Builders of small machines and robots need a compact AC servo motor with a built-in encoder to drive one axis each. A separate amplifier in the cabinet feeds it and closes its control loops. The axis starts, stops and reverses all day, and must know its position when power returns. A battery in the amplifier is available for that.

The motor bolts to the standard 60 mm servo face: pilot 50 h7, 3 mm high, and four M5 socket head screws on a 70 mm circle, put in from behind. The shaft is 14 h6, 30 mm long from the mounting face, with a 5 × 5 × 20 key and an M4 centre thread. It may enter an oily gearbox. Both customer plugs come from the same side, and their cables run rearward past each other. The power plug has four poles and four M2 screws on 20.6 × 12.2 mm. The encoder plug has two M2 screws, diagonal on an 11.2 mm square.

We are a motor maker and build 60,000 a year. Our moulds take one side slide each, and the line does no shimming or hand fitting.

| Target | Value |
|---|---|
| Supply | 200 V, three-phase |
| Output | 200 W at 3,000 rpm |
| Torque | 0.64 N m rated, 1.9 N m peak |
| Top speed | 6,000 rpm |
| Rotor inertia | at most 0.3 kg cm² |
| Load at shaft tip | 245 N across, 98 N along |
| Bearing life under that load | 20,000 h at 3,000 rpm |
| Position | 262,144 counts a turn, absolute, turns counted without mains |
| Length behind mounting face | at most 100 mm |
| Height above axis, connectors included, plugs off | at most 50 mm |
| Mass | at most 1.1 kg |
| Protection | IP65 with plugs on, shaft passage excepted |
| Rating conditions | 40 °C air, on a 250 × 250 × 6 mm aluminium plate |

**Design reasoning**

## What the targets ask

- Rated power is 0.64 N m × 314 rad/s = 201 W.
- The tip load acts 41.5 mm ahead of the front bearing's balls, and the bearings stand 46.15 mm apart. The rear bearing carries 245 × 41.5 / 46.15 = 220 N, the front one 465 N.
- Thrust of 98 N plus 40 N of preload puts 138 N on the fixed bearing.
- The M5 heads, 8.5 mm across, need a straight way along each corner. The body is therefore a 60 mm square with grooved corners, which leaves 0.5 mm beside each head.

## Fitting the torque into 60 mm

The order from the front is bracket (17 mm), stator (40), rear bracket (4.5) and encoder cover (26.7).

| Choice | Taken | Rejected | Why it loses |
|---|---|---|---|
| Rotor diameter | 32 mm, 22 mm stack | 24 mm | The same torque needs 22 × (32/24)² = 39 mm of stack; the body grows to 105 mm |
| | | 36 mm | Even with the stack cut to 17 mm, inertia reaches about 0.31 kg cm², past the limit, and the 7.5 mm deep slots lose 2 mm |
| Stator core | twelve separate teeth | one-piece ring | A winding needle must pass a 1.5 mm slot mouth and needs a free lane between coils |
| Body | resin moulded round the stator | aluminium tube | It cools better, but the end turns still need potting and the power socket a sealed opening |
| Front bearing | 6202 | 6001 | (5,100/465)³ million turns is 7,300 h at 3,000 rpm |
| Brackets | aluminium | cast iron | Over 0.2 kg more, which uses up the whole margin to 1.1 kg |

A solid cylinder of electrical steel with the rotor's 32 × 28 mm has ½ × 173 g × (1.6 cm)² = 0.22 kg cm². The rest of the shaft adds about 0.02. Inner rings, hub and code disc add as much, but the gaps round the magnets take off more.

## Windings and magnets

Twelve teeth face eight poles. Each tooth carries 104 turns of 0.4 mm wire: 13.1 mm² of copper in about 20 mm² of coil section. Four coils in series make a phase of 4.1 ohm.

The torque constant is about 0.51 N m/A. At 1.4 A that gives 0.71 N m before friction, and at 4.3 A 2.19 N m before friction and saturation. At 6,000 rpm the voltage between lines is 0.51 × 628 / √3 = 185 V, which a 200 V supply can just overcome; little is left there to drive current. On low mains the amplifier must weaken the field, or the coils need fewer turns.

Twelve slots and eight poles cog every 15°. The magnets therefore lie in two rows, 7.5° apart, so the main cogging of one row opposes that of the other. The air gap is 0.4 mm. A 0.2 mm stainless sleeve backs up the glue: at 6,000 rpm a 1.8 g magnet pulls with about 10 N, and eight of them load the sleeve to about 6 MPa.

## Getting the heat to the flange

Hot copper loses 3 × 1.4² × 4.1 × 1.33 = 32 W; iron and friction add an estimated 9 W. The resin is an alumina-filled BMC of 1.5 W/m K. Its front face lies with heat paste on the front bracket's bearing boss and rim, which are faced in one cut. Between boss and end turns there are 1.1 to 2.3 mm of resin. The winding should rise about 65 K, against the 80 K of class B insulation. This estimate needs a heat run.

## Shaft, bearings and encoder gap

The rear 6001 is fixed between a lip and a screwed plate. The front 6202 slides in its seat, preloaded by a wave washer. Fixing the front one instead would put the length errors and heat growth of the whole body into the encoder's 0.5 mm gap.

At a catalogue rating of 7.65 kN the front bearing lasts (7,650/465)³ million turns, or 24,700 h. The rear one, with C3 clearance, sees 0.46 × 220 + 1.5 × 138 = 308 N; at 5.1 kN it lasts about 25,000 h. Bending in the shaft peaks at the front bearing: 245 × 41.5 / 331 mm³ = 31 MPa. Even trebled for the collar's sharp corner that is 93 MPa, against about 250 MPa for C45 in rotating bending.

The seal's lip runs on a 14.95 mm land at 4.7 m/s. The front bearing passes that land without touching.

## Reading 262,144 positions

A glass disc carries 1,024 lines, and each sine period is split 256 ways. A 10-bit pseudo-random track names the lines, and two half-turn sectors count turns. An LED shines through the disc onto a detector under the board.

The disc is centred on its already clamped hub with the shaft turning, so the hub's play drops out. The board moves 0.35 mm each way and is set by signal strength. Both steps are done by machine, without shims.

## Two plugs on one side

The power socket stands 6.2 mm to one side of the axis and the encoder socket 7 mm to the other, 13.2 mm apart sideways. Whether the power cable clears the encoder plug isn't shown; it must be worked out from the plugs' drawings. The power socket is soldered to a ring-shaped board that joins the coils in star, and is moulded in. The encoder socket sits in a tower of the cover, and six thin wires lead from it to a plug on the encoder board. A spare loop lets the cover be held aside.

Earth runs through a 2.4 × 0.5 mm copper strap to a post. A screw of its own draws the post up 0.2 mm onto bare metal of the rear bracket, so the soldered joints don't carry the screw's pull. The tie screws bond the front bracket.

The 3.6 V battery feeds the turn counter with about 20 µA when the mains is off.

## Materials and processes at 60,000 a year

| Pieces | Material | Process | What it asks of the shape |
|---|---|---|---|
| Front and rear bracket | aluminium A380 | die-cast, turned, tapped | draft, 0.6 mm stock on turned faces |
| Stator shell | BMC | injection-moulded round the stator, registers turned | 0.5° draft, one slide |
| Encoder cover | PBT-GF30 V0 | injection-moulded | one slide for the socket's side |
| Tooth and rotor sheets | electrical steel M400-50A | stamped, stacked in the die | locking dimples |
| Shaft | steel C45 | turned, milled, ground | steps falling away from a collar |
| Balance rings | sintered bronze | pressed, sintered, reamed | straight holes |
| Magnet sleeve | stainless steel 304 | cut from tube | plain ends |
| Tooth insulators, optics holder | PPS-GF40 | injection-moulded | draft |
| Preload spacer | PA6-GF30 | injection-moulded | gate on a flat, clear of the bearing seat |
| Bearing retainer | galvanised steel DX51D | stamped | flat |
| Earth strap | copper | stamped, tinned | flat until the screw bends it |
| Disc hub | aluminium 6061-T6 | turned | bore and disc seat in one chucking |
| Boards | FR4 | etched, drilled | |

Bearings, magnets, wire, slot liners, seals, sockets, screws, LED, detector and code disc are bought.

## Closing the motor without loading the balls

1. Wind the teeth, close and weld the ring, solder on board, socket and earth parts, and mould the shell.
2. Build the rotor, balance it and press on the front bearing.
3. Lock the rear bearing in its bracket, fit the bracket to the stator and tighten the earth screw.
4. Guide this frame over the rotor and press the rear bearing home on its inner ring alone.
5. Lower the whole into the front bracket, onto washer, spacer and O-ring, and draw up four M3 × 55 tie screws. The side load adds about 90 N to the worst of them.
6. Fit optics holder, hub, disc and board, then the cover. Oil seal and key go in last.

For service, four screws free the cover and open the encoder. The moulded stator can only be replaced whole.

## Check against the brief

| Target | Verdict |
|---|---|
| 200 V, 200 W, 0.64 and 1.9 N m | to be tested; the estimates reach both torques |
| 6,000 rpm | 185 V between lines, open on low mains; to be tested |
| Inertia 0.3 kg cm² | met, about 0.24 |
| 245 N and 98 N, 20,000 h | met, about 24,700 h at the worse bearing |
| 262,144 counts, turns kept | met by 1,024 × 256 and the battery; accuracy to be tested |
| Length 100 mm | met, 88.3 mm with the rear label |
| Height 50 mm | met, 40.8 mm; 43.2 mm with dust caps |
| Mass 1.1 kg | met, about 0.9 kg |
| IP65 | to be tested; O-rings or resin close every way in but the shaft |
| Rating at 40 °C on the plate | about 65 K rise estimated; to be tested |
| Face, key, threads, plug screws | met: pilot 50 h7 × 3, M5 on 70, key 5 × 5 × 20, M4; M2 on 20.6 × 12.2 and 11.2 mm |
| Shaft 14 h6 × 30 | missed: 30 mm long, but the seal's 14.95 mm land takes the last 4.5 mm; ended at the pilot's face, it would leave hubs the full 27 mm |
| Cables past each other | open until worked out from the plugs' drawings |
| Oily gearbox | the seal's lip faces the oil; open until its land is hardened |
| Reversing all day | rotor sheets sit at least 0.01 mm tight, with a tab; endurance to be tested |

Weak spots still open: the rating depends on the cooling plate and on the paste joint, so the heat run must also give a rating for smaller plates. There is no temperature sensor, so the amplifier must compute overload, with limits taken from that run. The seal's land is ground but not hardened; above 4 m/s it needs 55 HRC, so it must be induction-hardened. Without power the shaft turns freely, so a hanging load needs its own brake; buyers have yet to be asked about such axes.

design.py (build123d, millimetres) builds the pieces and their assembly, and ends with product, the parts list, where each made piece names the folder of its shop programs. Its other words: bodies: what moves as one, the first standing still; joins: how the copies of a body hold; joints: a tree, each at 0 in the pose drawn; loose: taken away before the rest moves; flexible: thin and springy; cables: drawn only; order: each copy with the way it comes from, and how far; show: about six seconds of the product at work; stands: false if it is held, hung or bolted down; mounted: what a wall, door or bench holds; set: formed after fitting; carries: the load of its use; yearly: how many are made in a year; spec: the ratings, loads, sizes and flows of such a product; drives: what moves each axis; tools: tool points with their payload; tolerances: datums, sizes and fits that matter, by piece. Part 1 of 2:

FILE: design.py
"""200 W AC servo motor with a 60 mm flange, oil seal, keyed shaft and 18-bit absolute encoder.

In every piece z runs along the shaft toward the encoder and y points up.
Z_... is a distance behind the mounting face.
"""

from math import cos, dist, radians, sin, sqrt, tan

from build123d import *


# Frame
FRAME = 60
FLAT = 40  # width of each side between the corner grooves
GROOVE_R = 4
EDGE_R, SEAM_R = 1.2, 0.3  # the long edges, and those at the seams
RIM_DRAFT, CORE_DRAFT, STUB_DRAFT, CAST_R = 1.2, 3, 5, 1  # die castings: outside, deep cores, short cores and rings; inside corners
SHELL_DRAFT = 0.5
STOCK = 0.6  # on the machined faces of the brackets
LEAD_IN = 0.4
FRONT_L, SHELL_L, REAR_T, COVER_L = 17, 40, 4.5, 26.7
Z_SHELL = FRONT_L
Z_REAR = Z_SHELL + SHELL_L
Z_COVER = Z_REAR + REAR_T
SCREW_FAR, SCREW_NEAR = 27, 17  # the eight M3 screws stand in pinwheel order
TIE_SPOTS = [(-SCREW_FAR, SCREW_NEAR), (SCREW_NEAR, SCREW_FAR), (SCREW_FAR, -SCREW_NEAR), (-SCREW_NEAR, -SCREW_FAR)]
LUG_SPOTS = [(x, -y) for x, y in TIE_SPOTS]
M3_CLEAR = 3.4
CAPTIVE = 0.4  # height of a screw's two captive washers, in diameters
TIE_WAIST, TIE_WAIST_Z = 3.2, 15  # where the core pins of the shell's screw holes meet
PITCH = {2: 0.4, 2.5: 0.45, 3: 0.5, 4: 0.7}

# Each housing joint has a register with an O-ring of 1 mm cord at its root
FRONT_REGISTER_D, REGISTER_D, REGISTER_BORE, REGISTER_H = 55, 52, 48, 2.5
REGISTER_PLAY = 0.03  # between turned faces
SHELL_STOCK = 0.3  # on the shell's two registers, which are turned true to its bore
COVER_BORE, HOLDER_D = REGISTER_D + 0.1, REGISTER_BORE - 0.2  # moulded
RECESS_DEPTH = 2.7
CORD, GLAND_W, GLAND_DEPTH = 1, 0.8, 1.3
COVER_GLAND_D, COVER_SCATTER = 53.5, 0.25  # tighter than the turned glands, so that the largest moulding still squeezes its ring

# Mounting face of the 60 mm servo class: pilot 50 h7, four M5 bolts on a 70 circle
FLANGE_T, FLANGE_R, ROOT_R = 7, 5, 0.5
PILOT_D, PILOT_H = 50, 3
BOLT_CIRCLE, BOLT_HOLE, BOLT_CORE = 70, 5.8, 5.2
HOLLOW_BORE, HOLLOW_D, Z_HOLLOW = 31, 45, 0.5  # cored out of the pilot's face

# Sealed bearings with C3 clearance (bore, outside, width, inner ring's outside, ball) and oil seal
# With 245 N across the shaft's tip and 98 N along it, both last over 20,000 h at 3,000 rpm (ISO 281)
FRONT_BEARING = (15, 35, 11, 21.4, 5.95)  # 6202, floating
REAR_BEARING = (12, 28, 8, 17.1, 4.76)  # 6001, fixed
SEAT_PLAY = 0.01  # middle of H7
SEAL_D, SEAL_W, Z_SEAL = 25, 5, -2.5
WEB_HOLE = 20
WAVE_D, WAVE_BORE = 34.5, 29.5
Z_WAVE, WAVE_H, WAVE_FREE, WAVE_T = 3.5, 1.5, 2.8, 0.35
SPACER_D, SPACER_BORE, SPACER_T = 34.8, 29, 1
GATE_FLAT = 0.6  # on the spacer's rim; it keeps the gate's vestige off the bearing seat
Z_SPACER = Z_WAVE + WAVE_H
Z_FRONT_BEARING = Z_SPACER + SPACER_T
BEARING_NIP = 0.15  # the fixed bearing stands proud of its seat, so that the retainer clamps even the narrowest one
Z_RETAINER = Z_HUB = Z_COVER + BEARING_NIP
Z_REAR_BEARING = Z_RETAINER - REAR_BEARING[2]
Z_FRONT_BALLS, Z_REAR_BALLS = Z_FRONT_BEARING + FRONT_BEARING[2] / 2, Z_REAR_BEARING + REAR_BEARING[2] / 2
FRONT_BOSS_D, Z_TROUGH, RIBS, RIB_W, RIB_H = 45, 4, 8, 3.5, 9.5  # the boss's end face takes the winding's heat
NOSE_BORE, RELIEF_D, RELIEF_DEPTH = 46, 36, 0.7  # the shell's front clears that boss and the floating bearing
TIE_THREAD, TIE_DRILL = 10.5, 12.5
REAR_BOSS_D, LIP_T, LIP_HOLE = 32.4, 1.5, 24
RETAINER_T, RETAINER_D, RETAINER_LOBE, RETAINER_HOLE = 2, 31.4, 7, 2.9
RETAINER_R, RETAINER_ANGLES = 18.2, (60, 180, 300)

# Stator: twelve wound teeth
TEETH = 12
TOOTH_ANGLES = [90 + k * 360 / TEETH for k in range(TEETH)]
SHEET, STACK, Z_STACK = 0.5, 22, 23.5
SHEETS = round(STACK / SHEET)
DIMPLE_D, DIMPLE_H, DIMPLE_PRESS = 1.2, 0.25, 0.01  # half-sheared dimples lock each sheet to the next in the die
TOOTH_DIMPLES = [(19, 0), (22.4, 0)]
WELDED_SHEETS = (4, SHEETS // 2, SHEETS - 5)  # the outer two lie 2 in from the insulators
CORE_D, BORE_D = 56, 32.8
TOOTH_W, TIP_W, TIP_X, YOKE_X = 4.8, 7, 17.3, 24.8
SLOT_R = 0.4
TONGUE_R, TONGUE_AT, TONGUE_PLAY = 0.6, 26.8, 0.03
NOTCH_D = 1.2  # keys the core to the resin; the top one takes the earth pin
PEG_D, PEG_H, PEG_X, PEG_PLAY = 1.5, 2, 25.2, 0.1  # the peg locates an insulator, the winding holds it
LINER_T, LINER_LAP, LINER_PLAY = 0.2, 1.5, 0.02  # the film stands out of each end of the slot and laps the insulator
DECK_R = 0.7
DECK_T = LINER_LAP + DECK_R
INNER_WALL_H, OUTER_WALL_H, OUTER_WALL_W, OUTER_WALL_R = 4.2, 5.6, 12.6, 27.3
COIL_X0, COIL_X1 = TIP_X + LINER_T, YOKE_X - LINER_T
WINDOW_W = TOOTH_W + 2 * LINER_T
COIL_BUILD = 3.75  # at the yoke; it thins toward the bore with the slot
WIRE_D, WRAP_H = 0.44, 1.2  # over the enamel
PIN_D, PIN_L, PIN_DEPTH, PIN_X, PIN_Y = 1, 5.2, 3, 25.9, 3.4
RING_BOARD_D, RING_BOARD_BORE, RING_BOARD_T = 55, 36, 0.8
Z_RING_BOARD = Z_STACK + STACK + OUTER_WALL_H + WRAP_H
TAB_X0, TAB_X1, TAB_TOP = -13, 1.7, 32.3
PIN_HOLE, CORE_PIN_HOLE = 1.2, 1.4

# Protective earth: a copper strap on the board, and a post on its free end that is screwed to the rear bracket
STRAP_W, STRAP_T, STRAP_EYE = 2.4, 0.5, 2.8
Z_STRAP = Z_RING_BOARD + RING_BOARD_T
CORE_PIN_L = 12
Z_CORE_PIN = Z_STRAP + STRAP_T + 0.4 - CORE_PIN_L
EARTH_SPOT, EARTH_HOLE = (0, 20), 1.8
EARTH_AF, EARTH_L, EARTH_THREAD, EARTH_SPIGOT, EARTH_SEAT_D = 4.5, 5.3, 5, 1.6, 6
EARTH_LIFT = 0.2  # the post is moulded short of its seat; the strap bends as the screw draws it up
CHANNEL_W, STRAP_ROOT = 3, 25.5  # the resin leaves the strap bare from the post out to this height
Z_EARTH_POST = Z_STRAP + STRAP_T + EARTH_LIFT
Z_EARTH_SEAT = Z_EARTH_POST + EARTH_L
EARTH_ROOM = (7, 4)  # wide, high: in the optics holder's wall, for the screw's head

# Power socket on its pad
PAD_X, PAD_Z, PAD_W, PAD_L, PAD_TOP = -6.2, 47.7, 27.6, 18.6, 33.7
INSERT_PITCH = (20.6, 12.2)
INSERT_D, INSERT_L = 3, 4
INSERT_MOUTH, INSERT_SINK = 2.5, 0.4
INSERT_SPOTS = [(PAD_X + i * INSERT_PITCH[0] / 2, PAD_Z + k * INSERT_PITCH[1] / 2) for i in (-1, 1) for k in (-1, 1)]
POWER_SHROUD = (8.2, 14.6, 5.6)  # along, across, high
POWER_BASE_W, POWER_BASE_H = 13, 3.9
CONTACT_PITCH, TAIL_DROP, TAIL_L = 3.2, 2.9, 1.9
CONTACT_XS = [(1.5 - k) * CONTACT_PITCH for k in range(4)]  # earth, U, V, W
CAP_WALL, DRIP_H = 1.2, 1.2

# Shaft end 14 h6 x 30 with a DIN 6885 key and an M4 centre thread
SHAFT_D, SHAFT_OUT = 14, 30
LAND_D, Z_LAND = 14.95, -4.5  # the seal's track, 15 h11 (ISO 6194), which the bearing passes without touching; its square shoulder stops a hub short of the pilot
KEY_W, KEY_L, KEY_SEAT, KEY_BACK = 5, 20, 3, 3
KEYWAY_W = KEY_W - 0.03  # P9, for a key of h9
END_THREAD, END_DRILL = 15, 18
JOURNAL_PRESS = 0.003  # j5
COLLAR_D, CORE_SEAT_D, CORE_PRESS, NECK_D = 19.5, 17, 0.03, 15
TAB_W, TAB_H, TAB_PLAY = 3, 0.8, 0.05  # each rotor sheet has a tab that runs in a groove of the shaft
STUB_D, STUB_PLAY, Z_STUB_END = 8, 0.02, 67
STUB_THREAD, STUB_DRILL = 7, 9

# Rotor: eight poles in two staggered rows
POLES, STAGGER = 8, 7.5
ROTOR_CORE_D, POLE_RIB_W, POLE_RIB_H = 26, 0.7, 0.6
DIMPLE_CIRCLE, DIMPLES = 22, 4
MAGNET_T, MAGNET_EDGE, MAGNET_ANGLE = 2.75, 1.1, 41
SLEEVE_D, SLEEVE_T = 32, 0.2
GLUE_GAP = 0.2  # on the diameter; it also lets the code disc be centred
BALANCE_T, BALANCE_HOLE, BALANCE_CIRCLE = 3, 3, 23.2
BALANCE_D = SLEEVE_D - 2 * SLEEVE_T - GLUE_GAP
Z_ROTOR, ROTOR_L = Z_STACK - BALANCE_T, STACK + 2 * BALANCE_T

# Encoder
HUB_D, HUB_FLANGE_D, HUB_FLANGE_T, HUB_BORE_L, HUB_WEB, HUB_HEAD_D = 15, 20, 1.5, 6, 2, 6
DISC_D, DISC_BORE, DISC_T, Z_DISC = 36, 12, 1, 71
TRACK_PITCH, TRACK_W, TRACK_DEPTH = 1, 0.9, 0.1
TRACK_ARCS = [(0, 180), (90, 180), (0, 360), (0, 360)]  # start and sweep of each track, from the inside
HOLDER_WALL, HOLDER_H = 2, 12.5
POST_R, POST_D, POST_HOLE, POST_ANGLES = 21.3, 4.8, 2.4, (30, 150, 270)
DOWEL_R, DOWEL_D, DOWEL_HOLE, DOWEL_ANGLE = 23, 1.5, 1.7, 210
BOARD_PEG_ANGLES = (0, 210)
OPTIC_R, LED_D, LED_H, Z_LED = 15, 4.7, 4, 66.3
BRIDGE_T, BRIDGE_W = 2.5, 8
LED_LEAD_D, LED_PITCH, LED_PAD_R, LED_HOLE = 0.45, 2.54, 20.3, 0.8
BOARD_D, BOARD_T = 48, 1.6
BOARD_SHIFT = 0.35  # each way on its screws and pegs, to set the detector over the tracks
BOARD_HOLE, BOARD_SLOT = 2 + 2 * BOARD_SHIFT, DOWEL_D + 2 * BOARD_SHIFT
Z_BOARD = Z_COVER + HOLDER_H
DETECTOR = (6, 5, 1.5)
HEADER_SPOT, HEADER, WAYS, WAY_PITCH = (4, -11), (9.25, 4.2, 3.4), 6, 1.25
PLUG_OUT = 1.8
LOOP_SPOT, LOOP_H, LOOP_DROP = (-5, 7), 11, 1.3  # slack of the encoder lead; it sinks so much in each quarter turn

# Encoder cover with its socket tower
COVER_D, COVER_WALL, COVER_DRAFT, COVER_EDGE_R = 55.2, 1.6, 1, 0.8
FOOT_INSET, FOOT_T, FOOT_D, COVER_LUG_H, COVER_LUG_W = 0.3, 1.8, 56.6, 4.5, 3.6
TIE_ROOM, TIE_ROOM_H = 3.4, 3.9  # round each tie screw's head
SHUT_OFF = 4  # draft of the tower's pocket, whose mouth is closed by steel on steel
TOWER_X, TOWER_W, TOWER_L, TOWER_TOP, TOWER_R = 7, 23.6, 25.2, 35, 1.5
TOWER_BLEND = 0.6
MARK_D, MARK_DEPTH, MARK_Z, MARK_ANGLE = 6.5, 0.15, 72.7, 110  # the round witness of a mould insert beside the tower
Z_SOCKET = 75
WELL, WELL_R, WELL_DEPTH = 17.6, 3.5, 18
WELL_LEAD_IN, WELL_LEAD_ANGLE = 0.35, 20  # for the socket's O-ring, under the socket's flange
SOCKET_FLANGE, SOCKET_FLANGE_T = 20.4, 0.5
SOCKET_SPIGOT_H, SOCKET_RING_Y, SOCKET_PITCH, SOCKET_TAIL = 3.4, -2, 2.2, 5.5
LATCH_W, LATCH_T, LATCH_BARB, LATCH_PLAY = 3.5, 0.6, 0.5, 0.2
ENCODER_SHROUD = (16, 16.6, 5.3)
# The encoder plug's two M2 screws pass through the socket into inserts in the tower, and clamp plug and socket to it
LOCK_OFFSET, LOCK_BOSS_D, LOCK_DEPTH, LOCK_PILLAR_D, LOCK_CLEAR = 5.6, 7, 4.5, 4, 2.2
LOCK_GLAND_D, LOCK_GLAND_DEPTH = 5.6, 0.75  # an O-ring round each insert shuts the screw's way off from the well
LOCK_SPOTS = [(side * LOCK_OFFSET, -side * LOCK_OFFSET) for side in (-1, 1)]  # along and across, from the socket's middle
LOCK_TOP = TOWER_TOP - SOCKET_SPIGOT_H

# Labels, plain
LABEL_T = 0.1
TRIANGLE_SIDE, TRIANGLE_Z, TRIANGLE_Y, LABEL_R = 14, 36, -3.7, 0.5
REAR_LABEL, REAR_LABEL_Y = (22, 16), 12.5
RATING_PLATE = (30, 20)
WRAP_L, WRAP_OUT = 11, 1.5

UP = (Align.CENTER, Align.CENTER, Align.MIN)
DOWN = (Align.CENTER, Align.CENTER, Align.MAX)


def polar(r, angle):
    return r * cos(radians(angle)), r * sin(radians(angle))


def lean(height, draft):
    """How far a wall with this draft moves over this height."""
    return height * tan(radians(draft))


def half_section(*points):
    """The (radius, z) outline of a round body."""
    with BuildSketch(Plane.XZ) as section:
        Polygon(*points, align=None)
    return section.sketch


def drafted(outline, height, draft_angle):
    """The outline raised from its plane, every wall leaning in by the draft."""
    base = Plane(outline.faces()[0])
    pull = base.z_dir if height > 0 else -base.z_dir
    with BuildPart() as body:
        extrude(outline, height)
        draft([f for f in body.faces() if abs(f.normal_at().dot(pull)) < 0.01], Plane(base.origin, z_dir=pull), draft_angle)
    return body.part


def frame_outline(inset=0):
    """The square frame with a round-bottomed groove at each corner."""
    with BuildSketch() as outline:
        Rectangle(FRAME - 2 * inset, FLAT - 2 * inset)
        Rectangle(FLAT - 2 * inset, FRAME - 2 * inset)
        corners = outline.vertices().sort_by_distance((0, 0, 0))
        fillet(corners[:4], GROOVE_R + inset)
        fillet(outline.vertices().sort_by_distance((0, 0, 0))[-8:], EDGE_R - inset)
    return outline.sketch


def tapped_hole(d, thread, drill):
    """A blind tapped hole from z = 0 downward, with its countersink and the drill's point."""
    core = (d - PITCH[d]) / 2
    with BuildPart() as hole:
        revolve(half_section((0, 0), (d / 2 + 0.2, 0), (d / 2, -0.2), (d / 2, -thread), (core, -thread), (core, -drill), (0, -drill - lean(core, 20))), Axis.Z)
    return hole.part


def rims(builder, *spots):
    """The circular edges at these (radius, z)."""
    return [e for e in builder.edges().filter_by(GeomType.CIRCLE) if any(abs(e.radius - r) + abs(e.arc_center.Z - z) < 0.01 for r, z in spots)]


def upright(y=0):
    """A sketch plane facing up; its x runs along the shaft, its y across."""
    return Plane.ZX.offset(y)


# ---------------------------------------------------------------- housing

def front_casting():
    """The front bracket as it leaves the die, parted at the mounting face."""
    face, back, nose = -STOCK, FRONT_L + STOCK, -PILOT_H - STOCK
    seal_floor, seat_floor = Z_SEAL + SEAL_W - STOCK, Z_WAVE + STOCK
    pilot, seal, web = PILOT_D / 2 + STOCK / 2, SEAL_D / 2 - STOCK / 2, WEB_HOLE / 2 - STOCK / 2
    seat, boss, recess = FRONT_BEARING[1] / 2 - STOCK / 2, FRONT_BOSS_D / 2, FRONT_REGISTER_D / 2 - STOCK / 2
    deep, shallow = lean(back - Z_TROUGH, CORE_DRAFT), lean(Z_HOLLOW - nose, STUB_DRAFT)
    with BuildPart() as casting:
        with Locations((0, 0, face)):
            Box(FRAME + 4, FRAME + 4, FLANGE_T - face, align=UP)
        add(drafted(Pos(0, 0, FLANGE_T) * frame_outline(lean(FLANGE_T - face, RIM_DRAFT)), back - FLANGE_T, RIM_DRAFT))
        fillet(casting.faces().filter_by(Axis.Z).sort_by(Axis.Z)[1].inner_wires()[0].edges(), ROOT_R)
        with BuildSketch(Plane.XY.offset(face)):
            RectangleRounded(FRAME, FRAME, FLANGE_R)
        extrude(amount=back - face, taper=RIM_DRAFT, mode=Mode.INTERSECT)
        with Locations((0, 0, face)), PolarLocations(BOLT_CIRCLE / 2, 4, 45):
            Cone(BOLT_CORE / 2 - lean(FLANGE_T - face, STUB_DRAFT), BOLT_CORE / 2, FLANGE_T - face, align=UP, mode=Mode.SUBTRACT)
        # pilot with its hollow, cored bores and the trough round the bearing boss
        with Locations((0, 0, face)):
            Cone(pilot, pilot + lean(PILOT_H, STUB_DRAFT), PILOT_H, align=DOWN)
        hollow = [(HOLLOW_BORE / 2 + shallow, Z_HOLLOW), (HOLLOW_D / 2 - shallow, Z_HOLLOW)]
        trough = [(boss + deep, Z_TROUGH), (recess - deep, Z_TROUGH)]
        floors = [(seal - lean(seal_floor - nose, STUB_DRAFT), seal_floor), (seat - lean(back - seat_floor, CORE_DRAFT), seat_floor)]
        revolve(half_section((HOLLOW_BORE / 2, nose), *hollow, (HOLLOW_D / 2, nose)), Axis.Z, mode=Mode.SUBTRACT)
        revolve(half_section((boss, back), *trough, (recess, back)), Axis.Z, mode=Mode.SUBTRACT)
        revolve(half_section(
            (0, nose), (seal, nose), floors[0], (web - lean(seat_floor - seal_floor, STUB_DRAFT), seal_floor), (web, seat_floor), floors[1], (seat, back), (0, back)), Axis.Z, mode=Mode.SUBTRACT)
        fillet(rims(casting, *hollow, *trough, *floors, (pilot + lean(PILOT_H, STUB_DRAFT), face)), CAST_R)
        # ribs across the trough
        with BuildSketch(Plane.YZ.offset(boss - 1), mode=Mode.PRIVATE) as rib:
            with Locations((0, Z_TROUGH)):
                Trapezoid(RIB_W, RIB_H, 90 - CORE_DRAFT, align=(Align.CENTER, Align.MIN))
            fillet(rib.vertices().group_by(Axis.Y)[-1], CAST_R)
        with PolarLocations(0, RIBS):
            add(extrude(rib.sketch, recess - boss + 2, mode=Mode.PRIVATE))
        fillet(casting.edges(Select.NEW), ROOT_R)
    return casting.part


def make_front_bracket():
    pilot, seal, seat, recess = PILOT_D / 2 - 0.005, SEAL_D / 2, (FRONT_BEARING[1] + SEAT_PLAY) / 2, FRONT_REGISTER_D / 2
    floor, back = FRONT_L - RECESS_DEPTH, FRONT_L + STOCK
    with BuildPart() as bracket:
        add(front_casting())
        # mounting face and pilot
        revolve(half_section((0, -PILOT_H), (pilot - LEAD_IN, -PILOT_H), (pilot, LEAD_IN - PILOT_H), (pilot, 0), (FRAME, 0), (FRAME, -2 * PILOT_H), (0, -2 * PILOT_H)), Axis.Z, mode=Mode.SUBTRACT)
        # seal seat, bearing seat, and one face across boss and rim
        revolve(half_section(
            (0, -PILOT_H), (seal + LEAD_IN, -PILOT_H), (seal, LEAD_IN - PILOT_H), (seal, Z_SEAL + SEAL_W), (WEB_HOLE / 2, Z_SEAL + SEAL_W), (WEB_HOLE / 2, Z_WAVE),
            (seat, Z_WAVE), (seat, FRONT_L - LEAD_IN), (seat + LEAD_IN, FRONT_L), (FRAME, FRONT_L), (FRAME, back), (0, back)), Axis.Z, mode=Mode.SUBTRACT)
        # register and O-ring gland
        revolve(half_section(
            (recess - 2, FRONT_L), (recess - 2, floor), (recess, floor), (recess, FRONT_L - GLAND_DEPTH), (recess + GLAND_W, FRONT_L - GLAND_DEPTH),
            (recess + GLAND_W, FRONT_L - 0.3), (recess + GLAND_W + 0.3, FRONT_L)), Axis.Z, mode=Mode.SUBTRACT)
        with Locations((0, 0, FLANGE_T)), PolarLocations(BOLT_CIRCLE / 2, 4, 45):
            Cylinder(BOLT_HOLE / 2, FLANGE_T, align=DOWN, mode=Mode.SUBTRACT)
            Cone(BOLT_HOLE / 2, BOLT_HOLE / 2 + LEAD_IN, LEAD_IN, align=DOWN, mode=Mode.SUBTRACT)
        with Locations(*[(x, y, FRONT_L) for x, y in TIE_SPOTS]):
            add(tapped_hole(3, TIE_THREAD, TIE_DRILL), mode=Mode.SUBTRACT)
    return bracket.part


def potted_parts():
    """The room that the wound stator, its board, the earth strap and post, the socket's base and the inserts take in the shell."""
    start, board = Z_STACK - Z_SHELL, Z_RING_BOARD - Z_SHELL
    with BuildPart() as tooth_end:
        extrude(outer_wall_outline(COIL_X1), OUTER_WALL_H)
        with Locations((COIL_X0, 0, 0)):
            Box(3, TIP_W, INNER_WALL_H, align=(Align.MAX, Align.CENTER, Align.MIN))
    with BuildPart() as tooth:
        add(coil_body())
        add(tooth_end.part.rotate(Axis.X, 180))
        with Locations((0, 0, STACK)):
            add(tooth_end.part)
        with Locations((PIN_X - 0.6, -PIN_Y, STACK + 4), (PIN_X - 0.6, PIN_Y, STACK + 4)):
            Box(3.2, 2, OUTER_WALL_H + WRAP_H - 4, align=UP)
        with Locations((PIN_X, -PIN_Y, STACK + OUTER_WALL_H), (PIN_X, PIN_Y, STACK + OUTER_WALL_H)):
            Cylinder(PIN_D / 2, PIN_L - PIN_DEPTH, align=UP)
    with BuildPart() as room:
        with BuildSketch(Plane.XY.offset(start)):
            Circle(CORE_D / 2)
            with PolarLocations(CORE_D / 2, TEETH):
                Circle(NOTCH_D / 2, mode=Mode.SUBTRACT)
        extrude(amount=STACK)
        # the film of resin in the slots is left out
        with Locations((0, 0, start - DECK_T)):
            Cylinder(YOKE_X / cos(radians(180 / TEETH)), STACK + 2 * DECK_T, align=UP)
        with Locations((0, 0, start)), PolarLocations(0, TEETH):
            add(tooth.part)
        extrude(Plane.XY.offset(board) * ring_board_outline(), RING_BOARD_T)
        extrude(Plane.XY.offset(Z_STRAP - Z_SHELL) * strap_outline(), STRAP_T)
        with BuildSketch(Plane.XY.offset(Z_STRAP + STRAP_T - Z_SHELL)):
            with Locations(EARTH_SPOT):
                RegularPolygon(EARTH_AF / 2, 6, major_radius=False)
        extrude(amount=EARTH_L)
        with Locations((0, CORE_D / 2, Z_CORE_PIN - Z_SHELL)):
            Cylinder(NOTCH_D / 2, CORE_PIN_L, align=UP)
        with Locations((0, CORE_D / 2 - 0.6, start + STACK)):
            Box(NOTCH_D, 1.2, OUTER_WALL_H, align=UP)
        with Locations((PAD_X, PAD_TOP - POWER_BASE_H / 2, PAD_Z - Z_SHELL)):
            Box(POWER_BASE_W, POWER_BASE_H, 2 * (Z_RING_BOARD - PAD_Z))
        with Locations(*[(PAD_X + x, PAD_TOP - TAIL_DROP, board) for x in CONTACT_XS]):
            Cylinder(PIN_D / 2, TAIL_L, align=UP)
        with BuildSketch(upright(PAD_TOP - INSERT_SINK)):
            with Locations(*[(z - Z_SHELL, x) for x, z in INSERT_SPOTS]):
                Circle(INSERT_D / 2)
        extrude(amount=-INSERT_L)
    return room.part


def insert_mouths():
    """The openings in the pad over its sunk inserts."""
    with BuildPart() as mouths:
        with BuildSketch(upright(PAD_TOP)):
            with Locations(*[(z - Z_SHELL, x) for x, z in INSERT_SPOTS]):
                Circle(INSERT_MOUTH / 2)
        extrude(amount=-INSERT_SINK)
    return mouths.part


def strap_channel():
    """The opening in the floor of the shell's recess over the earth strap's free end."""
    with BuildPart() as channel:
        with BuildSketch(Plane.XY.offset(Z_STRAP + STRAP_T - Z_SHELL)):
            with Locations(EARTH_SPOT):
                Rectangle(CHANNEL_W, STRAP_ROOT - EARTH_SPOT[1], align=(Align.CENTER, Align.MIN))
        extrude(amount=RECESS_DEPTH)
    return channel.part


def shell_body(stock=0):
    """The shell without its potted parts; with stock, as it leaves the mould, parted where its rear edge is rounded."""
    nose, recess, bore = (FRONT_REGISTER_D - REGISTER_PLAY) / 2 + stock, REGISTER_D / 2 - stock, BORE_D / 2
    floor, stack_end = SHELL_L - RECESS_DEPTH, Z_STACK + STACK - Z_SHELL
    with BuildPart() as shell:
        add(drafted(Pos(0, 0, SHELL_L) * frame_outline(), -SHELL_L, SHELL_DRAFT))
        with BuildSketch(Plane.XY.offset(SHELL_L), mode=Mode.PRIVATE) as pad:
            with Locations((PAD_X, FRAME / 2 + 1)):
                Rectangle(PAD_W, 6)
        add(drafted(pad.sketch, -PAD_L, SHELL_DRAFT))
        with Locations((0, PAD_TOP + 5, 0)):
            Box(FRAME, 10, 3 * SHELL_L, mode=Mode.SUBTRACT)
        ends = shell.faces().filter_by(Axis.Z).sort_by(Axis.Z)
        fillet([*ends[0].edges(), *ends[-1].edges(), *shell.faces().sort_by(Axis.Y)[-1].edges()], SEAM_R)
        add(insert_mouths(), mode=Mode.SUBTRACT)
        # register in front, bore, recess and O-ring gland behind
        revolve(half_section(
            (NOSE_BORE / 2, 0), (NOSE_BORE / 2 + 0.2, -REGISTER_H), (nose - LEAD_IN, -REGISTER_H), (nose, LEAD_IN - REGISTER_H), (nose, 0)), Axis.Z)
        revolve(half_section(
            (0, 0), (RELIEF_D / 2 + 0.2, 0), (RELIEF_D / 2, RELIEF_DEPTH), (bore + LEAD_IN, RELIEF_DEPTH), (bore, RELIEF_DEPTH + LEAD_IN), (bore, stack_end + DECK_T),
            (bore + lean(floor - stack_end - DECK_T, SHELL_DRAFT), floor), (recess, floor), (recess, SHELL_L - GLAND_DEPTH),
            (recess + GLAND_W, SHELL_L - GLAND_DEPTH), (recess + GLAND_W, SHELL_L - 0.3), (recess + GLAND_W + 0.3, SHELL_L), (0, SHELL_L)), Axis.Z, mode=Mode.SUBTRACT)
        add(strap_channel(), mode=Mode.SUBTRACT)
        with Locations(*[(x, y, TIE_WAIST_Z) for x, y in TIE_SPOTS]):
            Cone(TIE_WAIST / 2 + lean(TIE_WAIST_Z, SHELL_DRAFT), TIE_WAIST / 2, TIE_WAIST_Z, align=DOWN, mode=Mode.SUBTRACT)
            Cone(TIE_WAIST / 2, TIE_WAIST / 2 + lean(SHELL_L - TIE_WAIST_Z, SHELL_DRAFT), SHELL_L - TIE_WAIST_Z, align=UP, mode=Mode.SUBTRACT)
        # room for the tips of the cover screws
        with Locations(*[(x, y, SHELL_L) for x, y in LUG_SPOTS]):
            Cylinder(M3_CLEAR / 2, 2, align=DOWN, mode=Mode.SUBTRACT)
    return shell.part


def make_stator_shell():
    """Moulded round the wound stator. Its front face lies on the front bracket's boss and rim, 1 mm from the end turns, and leads their heat to the flange."""
    with BuildPart() as shell:
        add(shell_body())
        add(potted_parts(), mode=Mode.SUBTRACT)
    return shell.part


def rear_casting():
    """The rear bracket as it leaves the die, parted at its front face."""
    outer, inner, boss, slope = (REGISTER_D + STOCK) / 2, REGISTER_BORE / 2, REAR_BOSS_D / 2, lean(REGISTER_H, STUB_DRAFT)
    face, back, nose = -STOCK, REAR_T + STOCK, Z_REAR_BEARING - Z_REAR - LIP_T
    bore, seat, seat_floor = inner - STOCK / 2, (REAR_BEARING[1] - STOCK) / 2, nose + LIP_T + STOCK
    with BuildPart() as casting:
        add(drafted(Pos(0, 0, face) * frame_outline(0.1), back - face, RIM_DRAFT))
        chamfer(casting.edges().group_by(Axis.Z)[-1], STOCK + SEAM_R)
        # registers on both faces, the bearing boss and its cored bore
        revolve(half_section((outer + slope, face), (outer, face - REGISTER_H), (inner, face - REGISTER_H), (inner - slope, face)), Axis.Z)
        revolve(half_section((bore - slope, back), (bore, back + REGISTER_H), (outer, back + REGISTER_H), (outer + slope, back)), Axis.Z)
        revolve(half_section((0, nose), (boss - lean(face - nose, CORE_DRAFT), nose), (boss, face), (0, face)), Axis.Z)
        corner = (seat - lean(back - seat_floor, CORE_DRAFT), seat_floor)
        revolve(half_section(
            (0, nose), (LIP_HOLE / 2, nose), (LIP_HOLE / 2 + lean(seat_floor - nose, STUB_DRAFT), seat_floor), corner, (seat, back), (0, back)), Axis.Z, mode=Mode.SUBTRACT)
        fillet(rims(casting, corner, (boss, face), (inner - slope, face), (bore - slope, back), (outer + slope, face), (outer + slope, back)), CAST_R - 0.2)
    return casting.part


def make_rear_bracket():
    spigot, inner, seat = (REGISTER_D - REGISTER_PLAY) / 2, REGISTER_BORE / 2, (REAR_BEARING[1] + SEAT_PLAY) / 2
    lip, top = Z_REAR_BEARING - Z_REAR, REAR_T + REGISTER_H
    with BuildPart() as bracket:
        add(rear_casting())
        # turned faces, registers and bearing seat
        revolve(half_section(
            (inner - 0.5, -REGISTER_H), (spigot - LEAD_IN, -REGISTER_H), (spigot, LEAD_IN - REGISTER_H), (spigot, 0), (FRAME, 0), (FRAME, -4), (inner - 0.5, -4)), Axis.Z, mode=Mode.SUBTRACT)
        revolve(half_section(
            (0, lip), (seat, lip), (seat, REAR_T - LEAD_IN), (seat + LEAD_IN, REAR_T), (inner, REAR_T), (inner, top - LEAD_IN), (inner + LEAD_IN, top),
            (spigot - LEAD_IN, top), (spigot, top - LEAD_IN), (spigot, REAR_T), (FRAME, REAR_T), (FRAME, top + STOCK), (0, top + STOCK)), Axis.Z, mode=Mode.SUBTRACT)
        for d, spots in REAR_HOLES + REAR_TAPPED:
            with Locations(*[(x, y, REAR_T) for x, y in spots]):
                Cylinder(d / 2, REAR_T + 2 * STOCK, align=DOWN, mode=Mode.SUBTRACT)
        with Locations((*polar(DOWEL_R, DOWEL_ANGLE), REAR_T)):
            Cylinder(DOWEL_HOLE / 2, PEG_H + 0.5, align=DOWN, mode=Mode.SUBTRACT)
        # bare seat for the earth post
        with Locations((*EARTH_SPOT, Z_EARTH_SEAT - Z_REAR)):
            Cylinder(EARTH_SEAT_D / 2, REAR_T, align=DOWN, mode=Mode.SUBTRACT)
    return bracket.part


RETAINER_SPOTS = [polar(RETAINER_R, a) for a in RETAINER_ANGLES]
POST_SPOTS = [polar(POST_R, a) for a in POST_ANGLES]
REAR_HOLES = [(M3_CLEAR, TIE_SPOTS + [EARTH_SPOT])]
REAR_TAPPED = [(3, LUG_SPOTS), (2.5, RETAINER_SPOTS), (2, POST_SPOTS)]


def make_bearing_retainer():
    with BuildPart() as plate:
        with BuildSketch() as outline:
            Circle(RETAINER_D / 2)
            for angle in RETAINER_ANGLES:
                with Locations(polar(RETAINER_R / 2, angle)):
                    SlotCenterToCenter(RETAINER_R, RETAINER_LOBE, rotation=angle)
            fillet(outline.vertices().sort_by_distance((0, 0, 0))[:6], 2)
            Circle(LIP_HOLE / 2, mode=Mode.SUBTRACT)
            with Locations(*RETAINER_SPOTS):
                Circle(RETAINER_HOLE / 2, mode=Mode.SUBTRACT)
        extrude(amount=RETAINER_T)
    return plate.part


def make_preload_spacer():
    with BuildPart() as spacer:
        with BuildSketch():
            Circle(SPACER_D / 2)
            Circle(SPACER_BORE / 2, mode=Mode.SUBTRACT)
            with Locations((GATE_FLAT - SPACER_D / 2, 0)):
                Rectangle(2 * GATE_FLAT, SPACER_D, align=(Align.MAX, Align.CENTER), mode=Mode.SUBTRACT)
        extrude(amount=SPACER_T)
    return spacer.part


def cover_room():
    """The inside of the cover, with its O-ring gland."""
    bore, gland, depth = COVER_BORE / 2, COVER_GLAND_D / 2, COVER_L - COVER_WALL
    end = bore - lean(depth - RECESS_DEPTH, COVER_DRAFT)
    with BuildPart() as room:
        revolve(half_section(
            (0, 0), (gland + 0.3, 0), (gland, 0.3), (gland, GLAND_DEPTH), (bore, GLAND_DEPTH), (bore, RECESS_DEPTH), (end, depth), (0, depth)), Axis.Z)
        fillet(room.edges().filter_by(GeomType.CIRCLE).sort_by(Axis.Z)[-1], 0.6)
    return room.part


def socket_well():
    """The way from the socket down through the tower, past a boss in two corners for the inserts of the plug's screws."""
    middle = upright(TOWER_TOP) * Pos(Z_SOCKET - Z_COVER, TOWER_X)
    with BuildSketch(middle) as mouth:
        RectangleRounded(WELL, WELL, WELL_R)
    with BuildSketch(middle) as lead_in:
        RectangleRounded(WELL + 2 * WELL_LEAD_IN, WELL + 2 * WELL_LEAD_IN, WELL_R + WELL_LEAD_IN)
    with BuildSketch(upright(LOCK_TOP) * Pos(Z_SOCKET - Z_COVER, TOWER_X)) as bosses:
        with Locations(*[(along * (1 + LOCK_BOSS_D / 2 / LOCK_OFFSET), across * (1 + LOCK_BOSS_D / 2 / LOCK_OFFSET)) for along, across in LOCK_SPOTS]):
            RectangleRounded(2 * LOCK_BOSS_D, 2 * LOCK_BOSS_D, LOCK_BOSS_D / 2)
    with BuildPart() as well:
        add(drafted(mouth.sketch, -WELL_DEPTH, SHELL_DRAFT))
        add(drafted(lead_in.sketch, SOCKET_RING_Y, WELL_LEAD_ANGLE))
        for boss in bosses.sketch.faces():
            add(drafted(boss, -WELL_DEPTH, -SHELL_DRAFT), mode=Mode.SUBTRACT)
        with BuildSketch(middle):
            with Locations(*LOCK_SPOTS):
                Circle(INSERT_D / 2 - 0.01)
        extrude(amount=-SOCKET_SPIGOT_H - LOCK_DEPTH)
        with BuildSketch(middle):
            with Locations(*LOCK_SPOTS):
                Circle(LOCK_GLAND_D / 2)
        extrude(amount=-SOCKET_SPIGOT_H - LOCK_GLAND_DEPTH)
    return well.part


def tie_rooms():
    """The corners that are cut from the cover's foot, so that the tie screws bear on the bracket."""
    x, y = TIE_SPOTS[1]
    with BuildSketch() as rooms:
        for k in range(4):
            with Locations(Rot(0, 0, 90 * k) * Pos(x + 5 - TIE_ROOM - 1.2, y + 5 - TIE_ROOM)):
                RectangleRounded(10, 10, 2)
        Circle(FOOT_D / 2, mode=Mode.SUBTRACT)
    return rooms.sketch


def tower_pocket():
    """Room in the tower's front for the head of the top tie screw."""
    x, y = TIE_SPOTS[1]
    with BuildPart() as pocket:
        with BuildSketch():
            with Locations((x + 3, y)):
                SlotCenterToCenter(6, 2 * TIE_ROOM)
        extrude(amount=TIE_ROOM_H, taper=SHUT_OFF)
    return pocket.part


def cover_mark():
    r = COVER_D / 2 - MARK_DEPTH
    with BuildPart() as mark:
        with BuildSketch(Plane((0, 0, MARK_Z - Z_COVER), z_dir=polar(1, MARK_ANGLE))):
            Circle(MARK_D / 2)
        extrude(amount=COVER_D / 2)
        Cone(r, r - lean(COVER_L, COVER_DRAFT), COVER_L, align=UP, mode=Mode.SUBTRACT)
    return mark.part


def make_encoder_cover():
    x, y = LUG_SPOTS[0]
    rear_w = TOWER_W - 2 * lean(TOWER_L, SHELL_DRAFT)
    with BuildPart() as cover:
        with BuildSketch(mode=Mode.PRIVATE) as foot:
            add(frame_outline(FOOT_INSET))
            add(tie_rooms(), mode=Mode.SUBTRACT)
        add(drafted(foot.sketch, COVER_LUG_H, COVER_DRAFT))
        # the foot is thin between its four lugs
        with BuildSketch(Plane.XY.offset(FOOT_T)):
            Rectangle(FRAME + 2, FRAME + 2)
            for k in range(4):
                with Locations(Rot(0, 0, 90 * k) * Pos(x, y - 5 + COVER_LUG_W)):
                    Rectangle(10, 10, mode=Mode.SUBTRACT)
        extrude(amount=COVER_LUG_H, mode=Mode.SUBTRACT)
        Cone(COVER_D / 2, COVER_D / 2 - lean(COVER_L, COVER_DRAFT), COVER_L, align=UP)
        fillet(cover.edges().filter_by(GeomType.CIRCLE).sort_by(Axis.Z)[-1], COVER_EDGE_R)
        with BuildSketch(upright(TOWER_TOP)) as tower:
            Polygon((0, TOWER_X - TOWER_W / 2), (TOWER_L, TOWER_X - rear_w / 2), (TOWER_L, TOWER_X + rear_w / 2), (0, TOWER_X + TOWER_W / 2), align=None)
            fillet(tower.vertices(), TOWER_R)
        extrude(amount=-17)
        # the tower blends into the round wall behind the foot
        wall = max(cover.faces().filter_by(GeomType.CONE), key=lambda f: f.area)
        fillet([e for e in wall.edges() if e.center().Y > 15 and FOOT_T + 5 < e.center().Z < TOWER_L + 0.1], TOWER_BLEND)
        add(cover_mark(), mode=Mode.SUBTRACT)
        add(cover_room(), mode=Mode.SUBTRACT)
        add(socket_well(), mode=Mode.SUBTRACT)
        add(tower_pocket(), mode=Mode.SUBTRACT)
        with Locations(*LUG_SPOTS):
            Cylinder(M3_CLEAR / 2, COVER_LUG_H, align=UP, mode=Mode.SUBTRACT)
    return cover.part


# ---------------------------------------------------------------- stator

def dimpled_sheet(outline, spots):
    """A lamination with a peg on its rear face and a pit in its front face at each spot."""
    with BuildPart() as sheet:
        extrude(outline, SHEET)
        with Locations(*spots):
            Cylinder((DIMPLE_D - DIMPLE_PRESS) / 2, DIMPLE_H, align=UP, mode=Mode.SUBTRACT)
        with Locations(*[(x, y, SHEET) for x, y in spots]):
            Cylinder(DIMPLE_D / 2, DIMPLE_H, align=UP)
    return sheet.part


def make_tooth_lamination():
    half = 180 / TEETH
    with BuildPart() as lamination:
        with BuildSketch(mode=Mode.PRIVATE) as tooth:
            side = [(15, TIP_W / 2), (TIP_X, TIP_W / 2), (TIP_X, TOOTH_W / 2), (YOKE_X, TOOTH_W / 2), (YOKE_X, lean(YOKE_X, half)), (30, lean(30, half))]
            Polygon(*[(x, -y) for x, y in side], *side[::-1], align=None)
            fillet([v for v in tooth.vertices() if abs(abs(v.Y) - TOOTH_W / 2) < 0.01], SLOT_R)
            Circle(CORE_D / 2, mode=Mode.INTERSECT)
            Circle(BORE_D / 2, mode=Mode.SUBTRACT)
            with Locations(polar(TONGUE_AT, half)):
                Circle(TONGUE_R)
            with Locations(polar(TONGUE_AT, -half)):
                Circle(TONGUE_R + TONGUE_PLAY, mode=Mode.SUBTRACT)
            with Locations((CORE_D / 2, 0)):
                Circle(NOTCH_D / 2, mode=Mode.SUBTRACT)
            with Locations((PEG_X, 0)):
                Circle(PEG_D / 2, mode=Mode.SUBTRACT)
        add(dimpled_sheet(tooth.sketch, TOOTH_DIMPLES))
    return lamination.part


def outer_wall_outline(start=YOKE_X):
    with BuildSketch() as wall:
        with Locations((start, 0)):
            Rectangle(5, OUTER_WALL_W, align=(Align.MIN, Align.CENTER))
        Circle(OUTER_WALL_R, mode=Mode.INTERSECT)
    return wall.sketch


def make_tooth_insulator():
    """Deck and walls are flush with the slot, so that the liners lap them."""
    with BuildPart() as insulator:
        with Locations(((TIP_X + YOKE_X) / 2, 0, 0)):
            Box(YOKE_X - TIP_X + 0.4, TOOTH_W, DECK_T, align=UP)
        fillet(insulator.edges().filter_by(Axis.X).group_by(Axis.Z)[-1], DECK_R)
        with BuildSketch(mode=Mode.PRIVATE) as inner_wall:
            with Locations((TIP_X, 0)):
                Rectangle(3, TIP_W, align=(Align.MAX, Align.CENTER))
            Circle(BORE_D / 2 + 0.05, mode=Mode.SUBTRACT)
        add(drafted(inner_wall.sketch, INNER_WALL_H, SHELL_DRAFT))
        add(drafted(outer_wall_outline(), OUTER_WALL_H, SHELL_DRAFT))
        with Locations((PIN_X, -PIN_Y, OUTER_WALL_H), (PIN_X, PIN_Y, OUTER_WALL_H)):
            Cylinder(PIN_D / 2 - 0.005, PIN_DEPTH, align=DOWN, mode=Mode.SUBTRACT)
        with Locations(*TOOTH_DIMPLES):
            Cylinder(DIMPLE_D / 2 + 0.2, 2 * DIMPLE_H, align=UP, mode=Mode.SUBTRACT)  # room for the last sheet's pegs
        with Locations((PEG_X, 0, 0)):
            Cylinder((PEG_D - PEG_PLAY) / 2, PEG_H, align=DOWN)
        chamfer(insulator.edges().sort_by(Axis.Z)[0], 0.3)
    return insulator.part


def half_slot(inset):
    """One side of a tooth's slot, out to the middle between two teeth."""
    half = 180 / TEETH
    x0, x1, flank, short = TIP_X + inset, YOKE_X - inset, TOOTH_W / 2 + inset, (LINER_PLAY + inset) / cos(radians(half))
    with BuildSketch() as slot:
        Polygon((x0, flank), (x1, flank), (x1, lean(x1, half) - short), (x0, lean(x0, half) - short), align=None)
        fillet(slot.vertices().group_by(Axis.Y)[0], SLOT_R - inset)
    return slot.sketch


def make_slot_liner():
    """Film round one side of a coil: it covers tip, flank and yoke, and its flap is folded over the finished coil, to part it from the next phase."""
    with BuildPart() as liner:
        with BuildSketch():
            add(half_slot(0))
            add(half_slot(LINER_T), mode=Mode.SUBTRACT)
            with Locations((COIL_X0 + 0.1, lean(COIL_X0, 180 / TEETH))):
                Rectangle(0.1, 1, mode=Mode.SUBTRACT)  # the flap's free edge
        extrude(amount=STACK / 2 + LINER_LAP, both=True)
    return liner.part


def coil_body():
    with BuildSketch(Plane.YZ.offset(COIL_X1)) as last_layer:
        with Locations((0, STACK / 2)):
            RectangleRounded(WINDOW_W + 2 * COIL_BUILD, STACK + 2 * (DECK_T + COIL_BUILD), DECK_R + COIL_BUILD)
    return drafted(last_layer.sketch, COIL_X0 - COIL_X1, 180 / TEETH)


def make_coil():
    """104 turns of 0.4 mm wire in ordered layers, both ends wrapped round their pins; drawn as one body"""
    top = STACK + OUTER_WALL_H
    with BuildPart() as coil:
        add(coil_body())
        with BuildSketch(Plane.YZ):
            with Locations((0, STACK / 2)):
                RectangleRounded(WINDOW_W, STACK + 2 * DECK_T, DECK_R)
        extrude(amount=YOKE_X, mode=Mode.SUBTRACT)
        chamfer([e for x in (0, -1) for e in coil.faces().filter_by(Axis.X).sort_by(Axis.X)[x].inner_wires()[0].edges()], LINER_T)
        for y in (-PIN_Y, PIN_Y):
            with Locations((COIL_X1 - WIRE_D, y, top - 1.2)):
                Cylinder(WIRE_D / 2, 1.9, align=UP)
            with Locations((COIL_X1 + 0.1, y, top + WRAP_H / 2)):
                Cylinder(WIRE_D / 2 - 0.02, 1.1, rotation=(0, 90, 0))
            with Locations((PIN_X, y, top)):
                Cylinder(PIN_D / 2 + WIRE_D, WRAP_H, align=UP)
                Cylinder(PIN_D / 2, WRAP_H, align=UP, mode=Mode.SUBTRACT)
    return coil.part


def pin(d, length):
    with BuildPart() as wire:
        Cylinder(d / 2, length, align=UP)
        chamfer(wire.edges().filter_by(GeomType.CIRCLE), d / 10)
    return wire.part


def make_coil_pin():
    """Two barbs bite into the insulator; they stand 0.1 proud and are drawn lower"""
    with BuildPart() as barbed:
        add(pin(PIN_D, PIN_L))
        with Locations((0, 0, 0.6), (0, 0, 1.6)):
            Cone(PIN_D / 2 - 0.02, PIN_D / 2 + 0.04, 0.5, align=UP)
    return barbed.part


def make_core_earth_pin():
    return pin(NOTCH_D, CORE_PIN_L)


def ring_board_outline():
    with BuildSketch() as board:
        Circle(RING_BOARD_D / 2)
        with Locations(((TAB_X0 + TAB_X1) / 2, TAB_TOP - 6)):
            Rectangle(TAB_X1 - TAB_X0, 12)
        fillet([v for v in board.vertices() if v.Y > 20], 1)
        Circle(RING_BOARD_BORE / 2, mode=Mode.SUBTRACT)
    return board.sketch


def pin_spot(tooth, side):
    """Where a tooth's start (-1) or finish (+1) pin stands."""
    spot = Vector(PIN_X, side * PIN_Y).rotate(Axis.Z, TOOTH_ANGLES[tooth])
    return spot.X, spot.Y


TAIL_SPOTS = [(PAD_X + x, PAD_TOP - TAIL_DROP) for x in CONTACT_XS]


def make_connection_board():
    with BuildPart() as board:
        with BuildSketch():
            add(ring_board_outline())
            with Locations(*[pin_spot(k, side) for k in range(TEETH) for side in (-1, 1)], *TAIL_SPOTS):
                Circle(PIN_HOLE / 2, mode=Mode.SUBTRACT)
            with Locations((0, CORE_D / 2)):
                Circle(CORE_PIN_HOLE / 2, mode=Mode.SUBTRACT)
        extrude(amount=RING_BOARD_T)
    return board.part


def make_power_socket():
    """Four-pole right-angle receptacle of the JN4 kind; y = 0 is the pad's face."""
    along, across, high = POWER_SHROUD
    back = Z_RING_BOARD - PAD_Z
    with BuildPart() as socket:
        with Locations((0, -POWER_BASE_H / 2, 0)):
            Box(POWER_BASE_W, POWER_BASE_H, 2 * back)
        with BuildSketch(upright()):
            RectangleRounded(along, across, 1.3)
        extrude(amount=high)
        with BuildSketch(upright(high)):
            RectangleRounded(along - 2, across - 2, 0.6)
            with Locations((along / 2 - 1, CONTACT_PITCH)):
                Rectangle(1.6, 1, mode=Mode.SUBTRACT)  # key
        extrude(amount=0.3 - high, mode=Mode.SUBTRACT)
        with BuildSketch(upright()):
            with Locations(*[(0, x) for x in CONTACT_XS]):
                Circle(PIN_D / 2)
        extrude(amount=high - 1)
        with Locations(*[(x, -TAIL_DROP, back) for x in CONTACT_XS]):
            Cylinder(PIN_D / 2, TAIL_L, align=UP)
    return socket.part


def make_insert():
    with BuildPart() as insert:
        Cylinder(INSERT_D / 2, INSERT_L, align=DOWN)
        Cylinder(1, INSERT_L, align=DOWN, mode=Mode.SUBTRACT)
    return insert.part


STRAP_HOLES = [(EARTH_HOLE, *EARTH_SPOT), (CORE_PIN_HOLE, 0, CORE_D / 2), (PIN_HOLE, *TAIL_SPOTS[0])]

def strap_outline():
    spots = [spot for _, *spot in STRAP_HOLES]
    with BuildSketch() as strap:
        for start, end in zip(spots, spots[1:]):
            SlotCenterPoint(tuple((Vector(start) + Vector(end)) / 2), tuple(end), STRAP_W)
        with Locations(tuple(spots[1])):
            Circle(STRAP_EYE / 2)
        with Locations(EARTH_SPOT):
            Circle(EARTH_AF / 2 - 0.1)
        fillet([v for v in strap.vertices() if v.Y < CORE_D / 2 + STRAP_EYE / 2], STRAP_T)
    return strap.sketch


def strap_body(lift=0):
    """The strap, flat as it is stamped and moulded in, or with the post's eye lifted off the board."""
    underside = [(0, lift), (EARTH_SPOT[1] + EARTH_AF / 2, lift), (STRAP_ROOT, 0), (PAD_TOP, 0)]
    with BuildPart() as strap:
        extrude(strap_outline(), STRAP_T + lift)
        for d, x, y in STRAP_HOLES:
            with Locations((x, y)):
                Cylinder(d / 2, STRAP_T + lift, align=UP, mode=Mode.SUBTRACT)
        with BuildSketch(Plane.YZ):
            Polygon(*underside, *[(y, z + STRAP_T) for y, z in underside[::-1]], align=None)
        extrude(amount=EARTH_AF, both=True, mode=Mode.INTERSECT)
    return strap.part


def make_earth_strap():
    """1.2 mm2 of copper, nine times the winding's wire, from the socket's earth contact over the core's pin to the post."""
    return strap_body(EARTH_LIFT)


def make_earth_post():
    """Soldered to the strap alone, before moulding. The resin can't enter the blind thread; it keeps the smooth hexagon from turning and lets it rise."""
    with BuildPart() as post:
        with BuildSketch():
            RegularPolygon(EARTH_AF / 2, 6, major_radius=False)
        extrude(amount=EARTH_L)
        with Locations((0, 0, EARTH_L)):
            CounterSinkHole(3 / 2, 3 / 2 + 0.2, EARTH_THREAD, 90)
        Cylinder(EARTH_SPIGOT / 2, STRAP_T, align=DOWN)
        chamfer(post.edges().sort_by(Axis.Z)[0], 0.3)
    return post.part


# ---------------------------------------------------------------- rotor

# diameter and end of each step of the shaft, from the tip
SHAFT_STEPS = [
    (SHAFT_D - 0.005, Z_LAND),
    (LAND_D, Z_FRONT_BEARING - 2),
    (FRONT_BEARING[0] + JOURNAL_PRESS, Z_FRONT_BEARING + FRONT_BEARING[2]),
    (COLLAR_D, Z_ROTOR),
    (CORE_SEAT_D + CORE_PRESS, Z_ROTOR + ROTOR_L),
    (NECK_D, Z_REAR_BEARING),
    (REAR_BEARING[0] + JOURNAL_PRESS, Z_COVER - 0.3),
    (STUB_D - STUB_PLAY, Z_STUB_END),
]
Z_KEY = KEY_BACK + KEY_L / 2 - SHAFT_OUT
GROOVE_W, GROOVE_FLOOR = TAB_W + TAB_PLAY, CORE_SEAT_D / 2 - TAB_H - 2 * TAB_PLAY
GROOVE_ENDS = (Z_STACK, Z_ROTOR + ROTOR_L + 1)  # it runs out at the rear


def shaft_outline():
    """(radius, z) along the shaft; each step has a lead-in on the side from which its parts come."""
    entries = [(0.5, 0.5), (0.1, 0.1), ((SHAFT_STEPS[2][0] - LAND_D) / 2, 1), (0, 0)]  # across and along, up to the collar
    points, start = [], -SHAFT_OUT
    for k, (d, end) in enumerate(SHAFT_STEPS):
        r = d / 2
        if k < len(entries):
            points += [(r - entries[k][0], start), (r, start + entries[k][1]), (r, end)]
        else:
            points += [(r, start), (r, end - LEAD_IN), (r - LEAD_IN, end)]
        start = end
    return [p for p, q in zip(points, points[1:] + [None]) if q is None or dist(p, q) > 0.001]


def make_shaft():
    with BuildPart() as shaft:
        revolve(half_section((0, -SHAFT_OUT), *shaft_outline(), (0, Z_STUB_END)), Axis.Z)
        with BuildSketch(upright(SHAFT_D / 2 - KEY_SEAT)):
            with Locations((Z_KEY, 0)):
                SlotOverall(KEY_L, KEYWAY_W)
        extrude(amount=KEY_W, mode=Mode.SUBTRACT)
        with BuildSketch(upright(GROOVE_FLOOR)):
            SlotCenterPoint((sum(GROOVE_ENDS) / 2, 0), (GROOVE_ENDS[1], 0), GROOVE_W)
        extrude(amount=2 * TAB_H, mode=Mode.SUBTRACT)
        with Locations(Pos(0, 0, -SHAFT_OUT) * Rot(180, 0, 0)):
            add(tapped_hole(4, END_THREAD, END_DRILL), mode=Mode.SUBTRACT)
        with Locations((0, 0, Z_STUB_END)):
            add(tapped_hole(3, STUB_THREAD, STUB_DRILL), mode=Mode.SUBTRACT)
    return shaft.part


def make_key():
    with BuildPart() as key:
        with BuildSketch(upright()):
            SlotOverall(KEY_L, KEY_W)
        extrude(amount=KEY_W)
        chamfer(key.edges().group_by(Axis.Y)[0] + key.edges().group_by(Axis.Y)[-1], 0.3)
    return key.part


ROTOR_DIMPLES = [polar(DIMPLE_CIRCLE / 2, STAGGER / 2 + (k + 0.5) * 360 / DIMPLES) for k in range(DIMPLES)]


def make_rotor_lamination():
    """The poles stand half the stagger off the tab, so two packs back to back give the whole of it."""
    with BuildPart() as lamination:
        with BuildSketch(mode=Mode.PRIVATE) as disc:
            Circle(ROTOR_CORE_D / 2)
            with PolarLocations(ROTOR_CORE_D / 2, POLES, STAGGER / 2 + 180 / POLES):
                RectangleRounded(2 * POLE_RIB_H, POLE_RIB_W, 0.25)
            Circle(CORE_SEAT_D / 2, mode=Mode.SUBTRACT)
            with Locations((0, CORE_SEAT_D / 2)):
                RectangleRounded(TAB_W, 2 * TAB_H, 0.25)
        add(dimpled_sheet(disc.sketch, ROTOR_DIMPLES))
    return lamination.part


def make_magnet():
    """Crowned arc magnet, thin at its edges for a sine-shaped field."""
    r, half = ROTOR_CORE_D / 2, MAGNET_ANGLE / 2
    with BuildPart() as magnet:
        with BuildSketch():
            with BuildLine():
                ThreePointArc(polar(r, -half), (r, 0), polar(r, half))
                ThreePointArc(polar(r + MAGNET_EDGE, -half), (r + MAGNET_T, 0), polar(r + MAGNET_EDGE, half))
                for a in (-half, half):
                    Line(polar(r, a), polar(r + MAGNET_EDGE, a))
            make_face()
        extrude(amount=STACK / 2)
    return magnet.part


def make_balance_ring():
    """Closes the sleeve; its holes take the last sheet's pegs and the balancing putty."""
    with BuildPart() as ring:
        with BuildSketch():
            Circle(BALANCE_D / 2)
            Circle(CORE_SEAT_D / 2, mode=Mode.SUBTRACT)
            with PolarLocations(BALANCE_CIRCLE / 2, POLES):
                Circle(BALANCE_HOLE / 2, mode=Mode.SUBTRACT)
        extrude(amount=BALANCE_T)
    return ring.part


def make_magnet_sleeve():
    with BuildPart() as sleeve:
        with BuildSketch():
            Circle(SLEEVE_D / 2)
            Circle(SLEEVE_D / 2 - SLEEVE_T, mode=Mode.SUBTRACT)
        extrude(amount=ROTOR_L)
    return sleeve.part


# ---------------------------------------------------------------- bearings and seals

def inner_ring(bore, outside, width, shoulder, ball):
    with BuildPart() as ring:
        Cylinder(shoulder / 2, width, align=UP)
        Cylinder(bore / 2, width, align=UP, mode=Mode.SUBTRACT)
        chamfer(ring.edges().filter_by(GeomType.CIRCLE).sort_by(SortBy.RADIUS)[:2], 0.3)
        with Locations((0, 0, width / 2)):
            Torus((bore + outside) / 4, ball / 2 + 0.01, mode=Mode.SUBTRACT)
    return ring.part


def outer_ring(bore, outside, width, shoulder, ball):
    """With the balls and both seals as one body."""
    with BuildPart() as ring:
        Cylinder(outside / 2, width, align=UP)
        chamfer(ring.edges().filter_by(GeomType.CIRCLE), 0.3)
        Cylinder(shoulder / 2 + 0.2, width, align=UP, mode=Mode.SUBTRACT)
        with Locations((0, 0, 0), (0, 0, width)):
            Cylinder(outside / 2 - 2, 0.6, mode=Mode.SUBTRACT)
        with Locations((0, 0, width / 2)):
            Torus((bore + outside) / 4, ball / 2)
    return ring.part


def make_front_inner_ring():
    return inner_ring(*FRONT_BEARING)


def make_front_outer_ring():
    return outer_ring(*FRONT_BEARING)


def make_rear_inner_ring():
    return inner_ring(*REAR_BEARING)


def make_rear_outer_ring():
    return outer_ring(*REAR_BEARING)


def make_wave_washer():
    """Three waves, squeezed from WAVE_FREE to WAVE_H and drawn 0.1 into each seat."""
    rise = (WAVE_H - WAVE_T) / 2
    with BuildPart() as washer:
        for start in (0, 180):
            rims = [Edge.make_spline([Vector(*polar(r, a), rise + (rise + 0.1) * cos(radians(3 * a))) for a in range(start, start + 181, 10)]) for r in (WAVE_BORE / 2, WAVE_D / 2)]
            add(Solid.extrude(Face.make_surface_from_curves(*rims), (0, 0, WAVE_T)))
    return washer.part


def make_oil_seal():
    """Spring-loaded lip toward the outside, where the gear oil is; the lip is drawn 0.2 into the shaft."""
    r, lip = SEAL_D / 2 + 0.1, LAND_D / 2
    with BuildPart() as seal:
        revolve(half_section(
            (r - 0.3, 0), (r, 0.3), (r, SEAL_W - 0.4), (r - 0.4, SEAL_W), (lip + 0.6, SEAL_W), (lip + 0.6, 3.2), (lip - 0.2, 1.5), (lip + 0.6, 0.6),
            (lip + 1.9, 0.6), (lip + 2.1, 1.5), (lip + 1.5, 2.4), (lip + 1.5, SEAL_W - 1.2), (r - 1.3, SEAL_W - 1.2), (r - 1.3, 0)), Axis.Z)
    return seal.part


def o_ring(bore):
    with BuildPart() as ring:
        Torus((bore + CORD) / 2, CORD / 2)
    return ring.part


def make_front_o_ring():
    return o_ring(FRONT_REGISTER_D)


def make_rear_o_ring():
    return o_ring(REGISTER_D)


def make_insert_o_ring():
    return o_ring(INSERT_D)
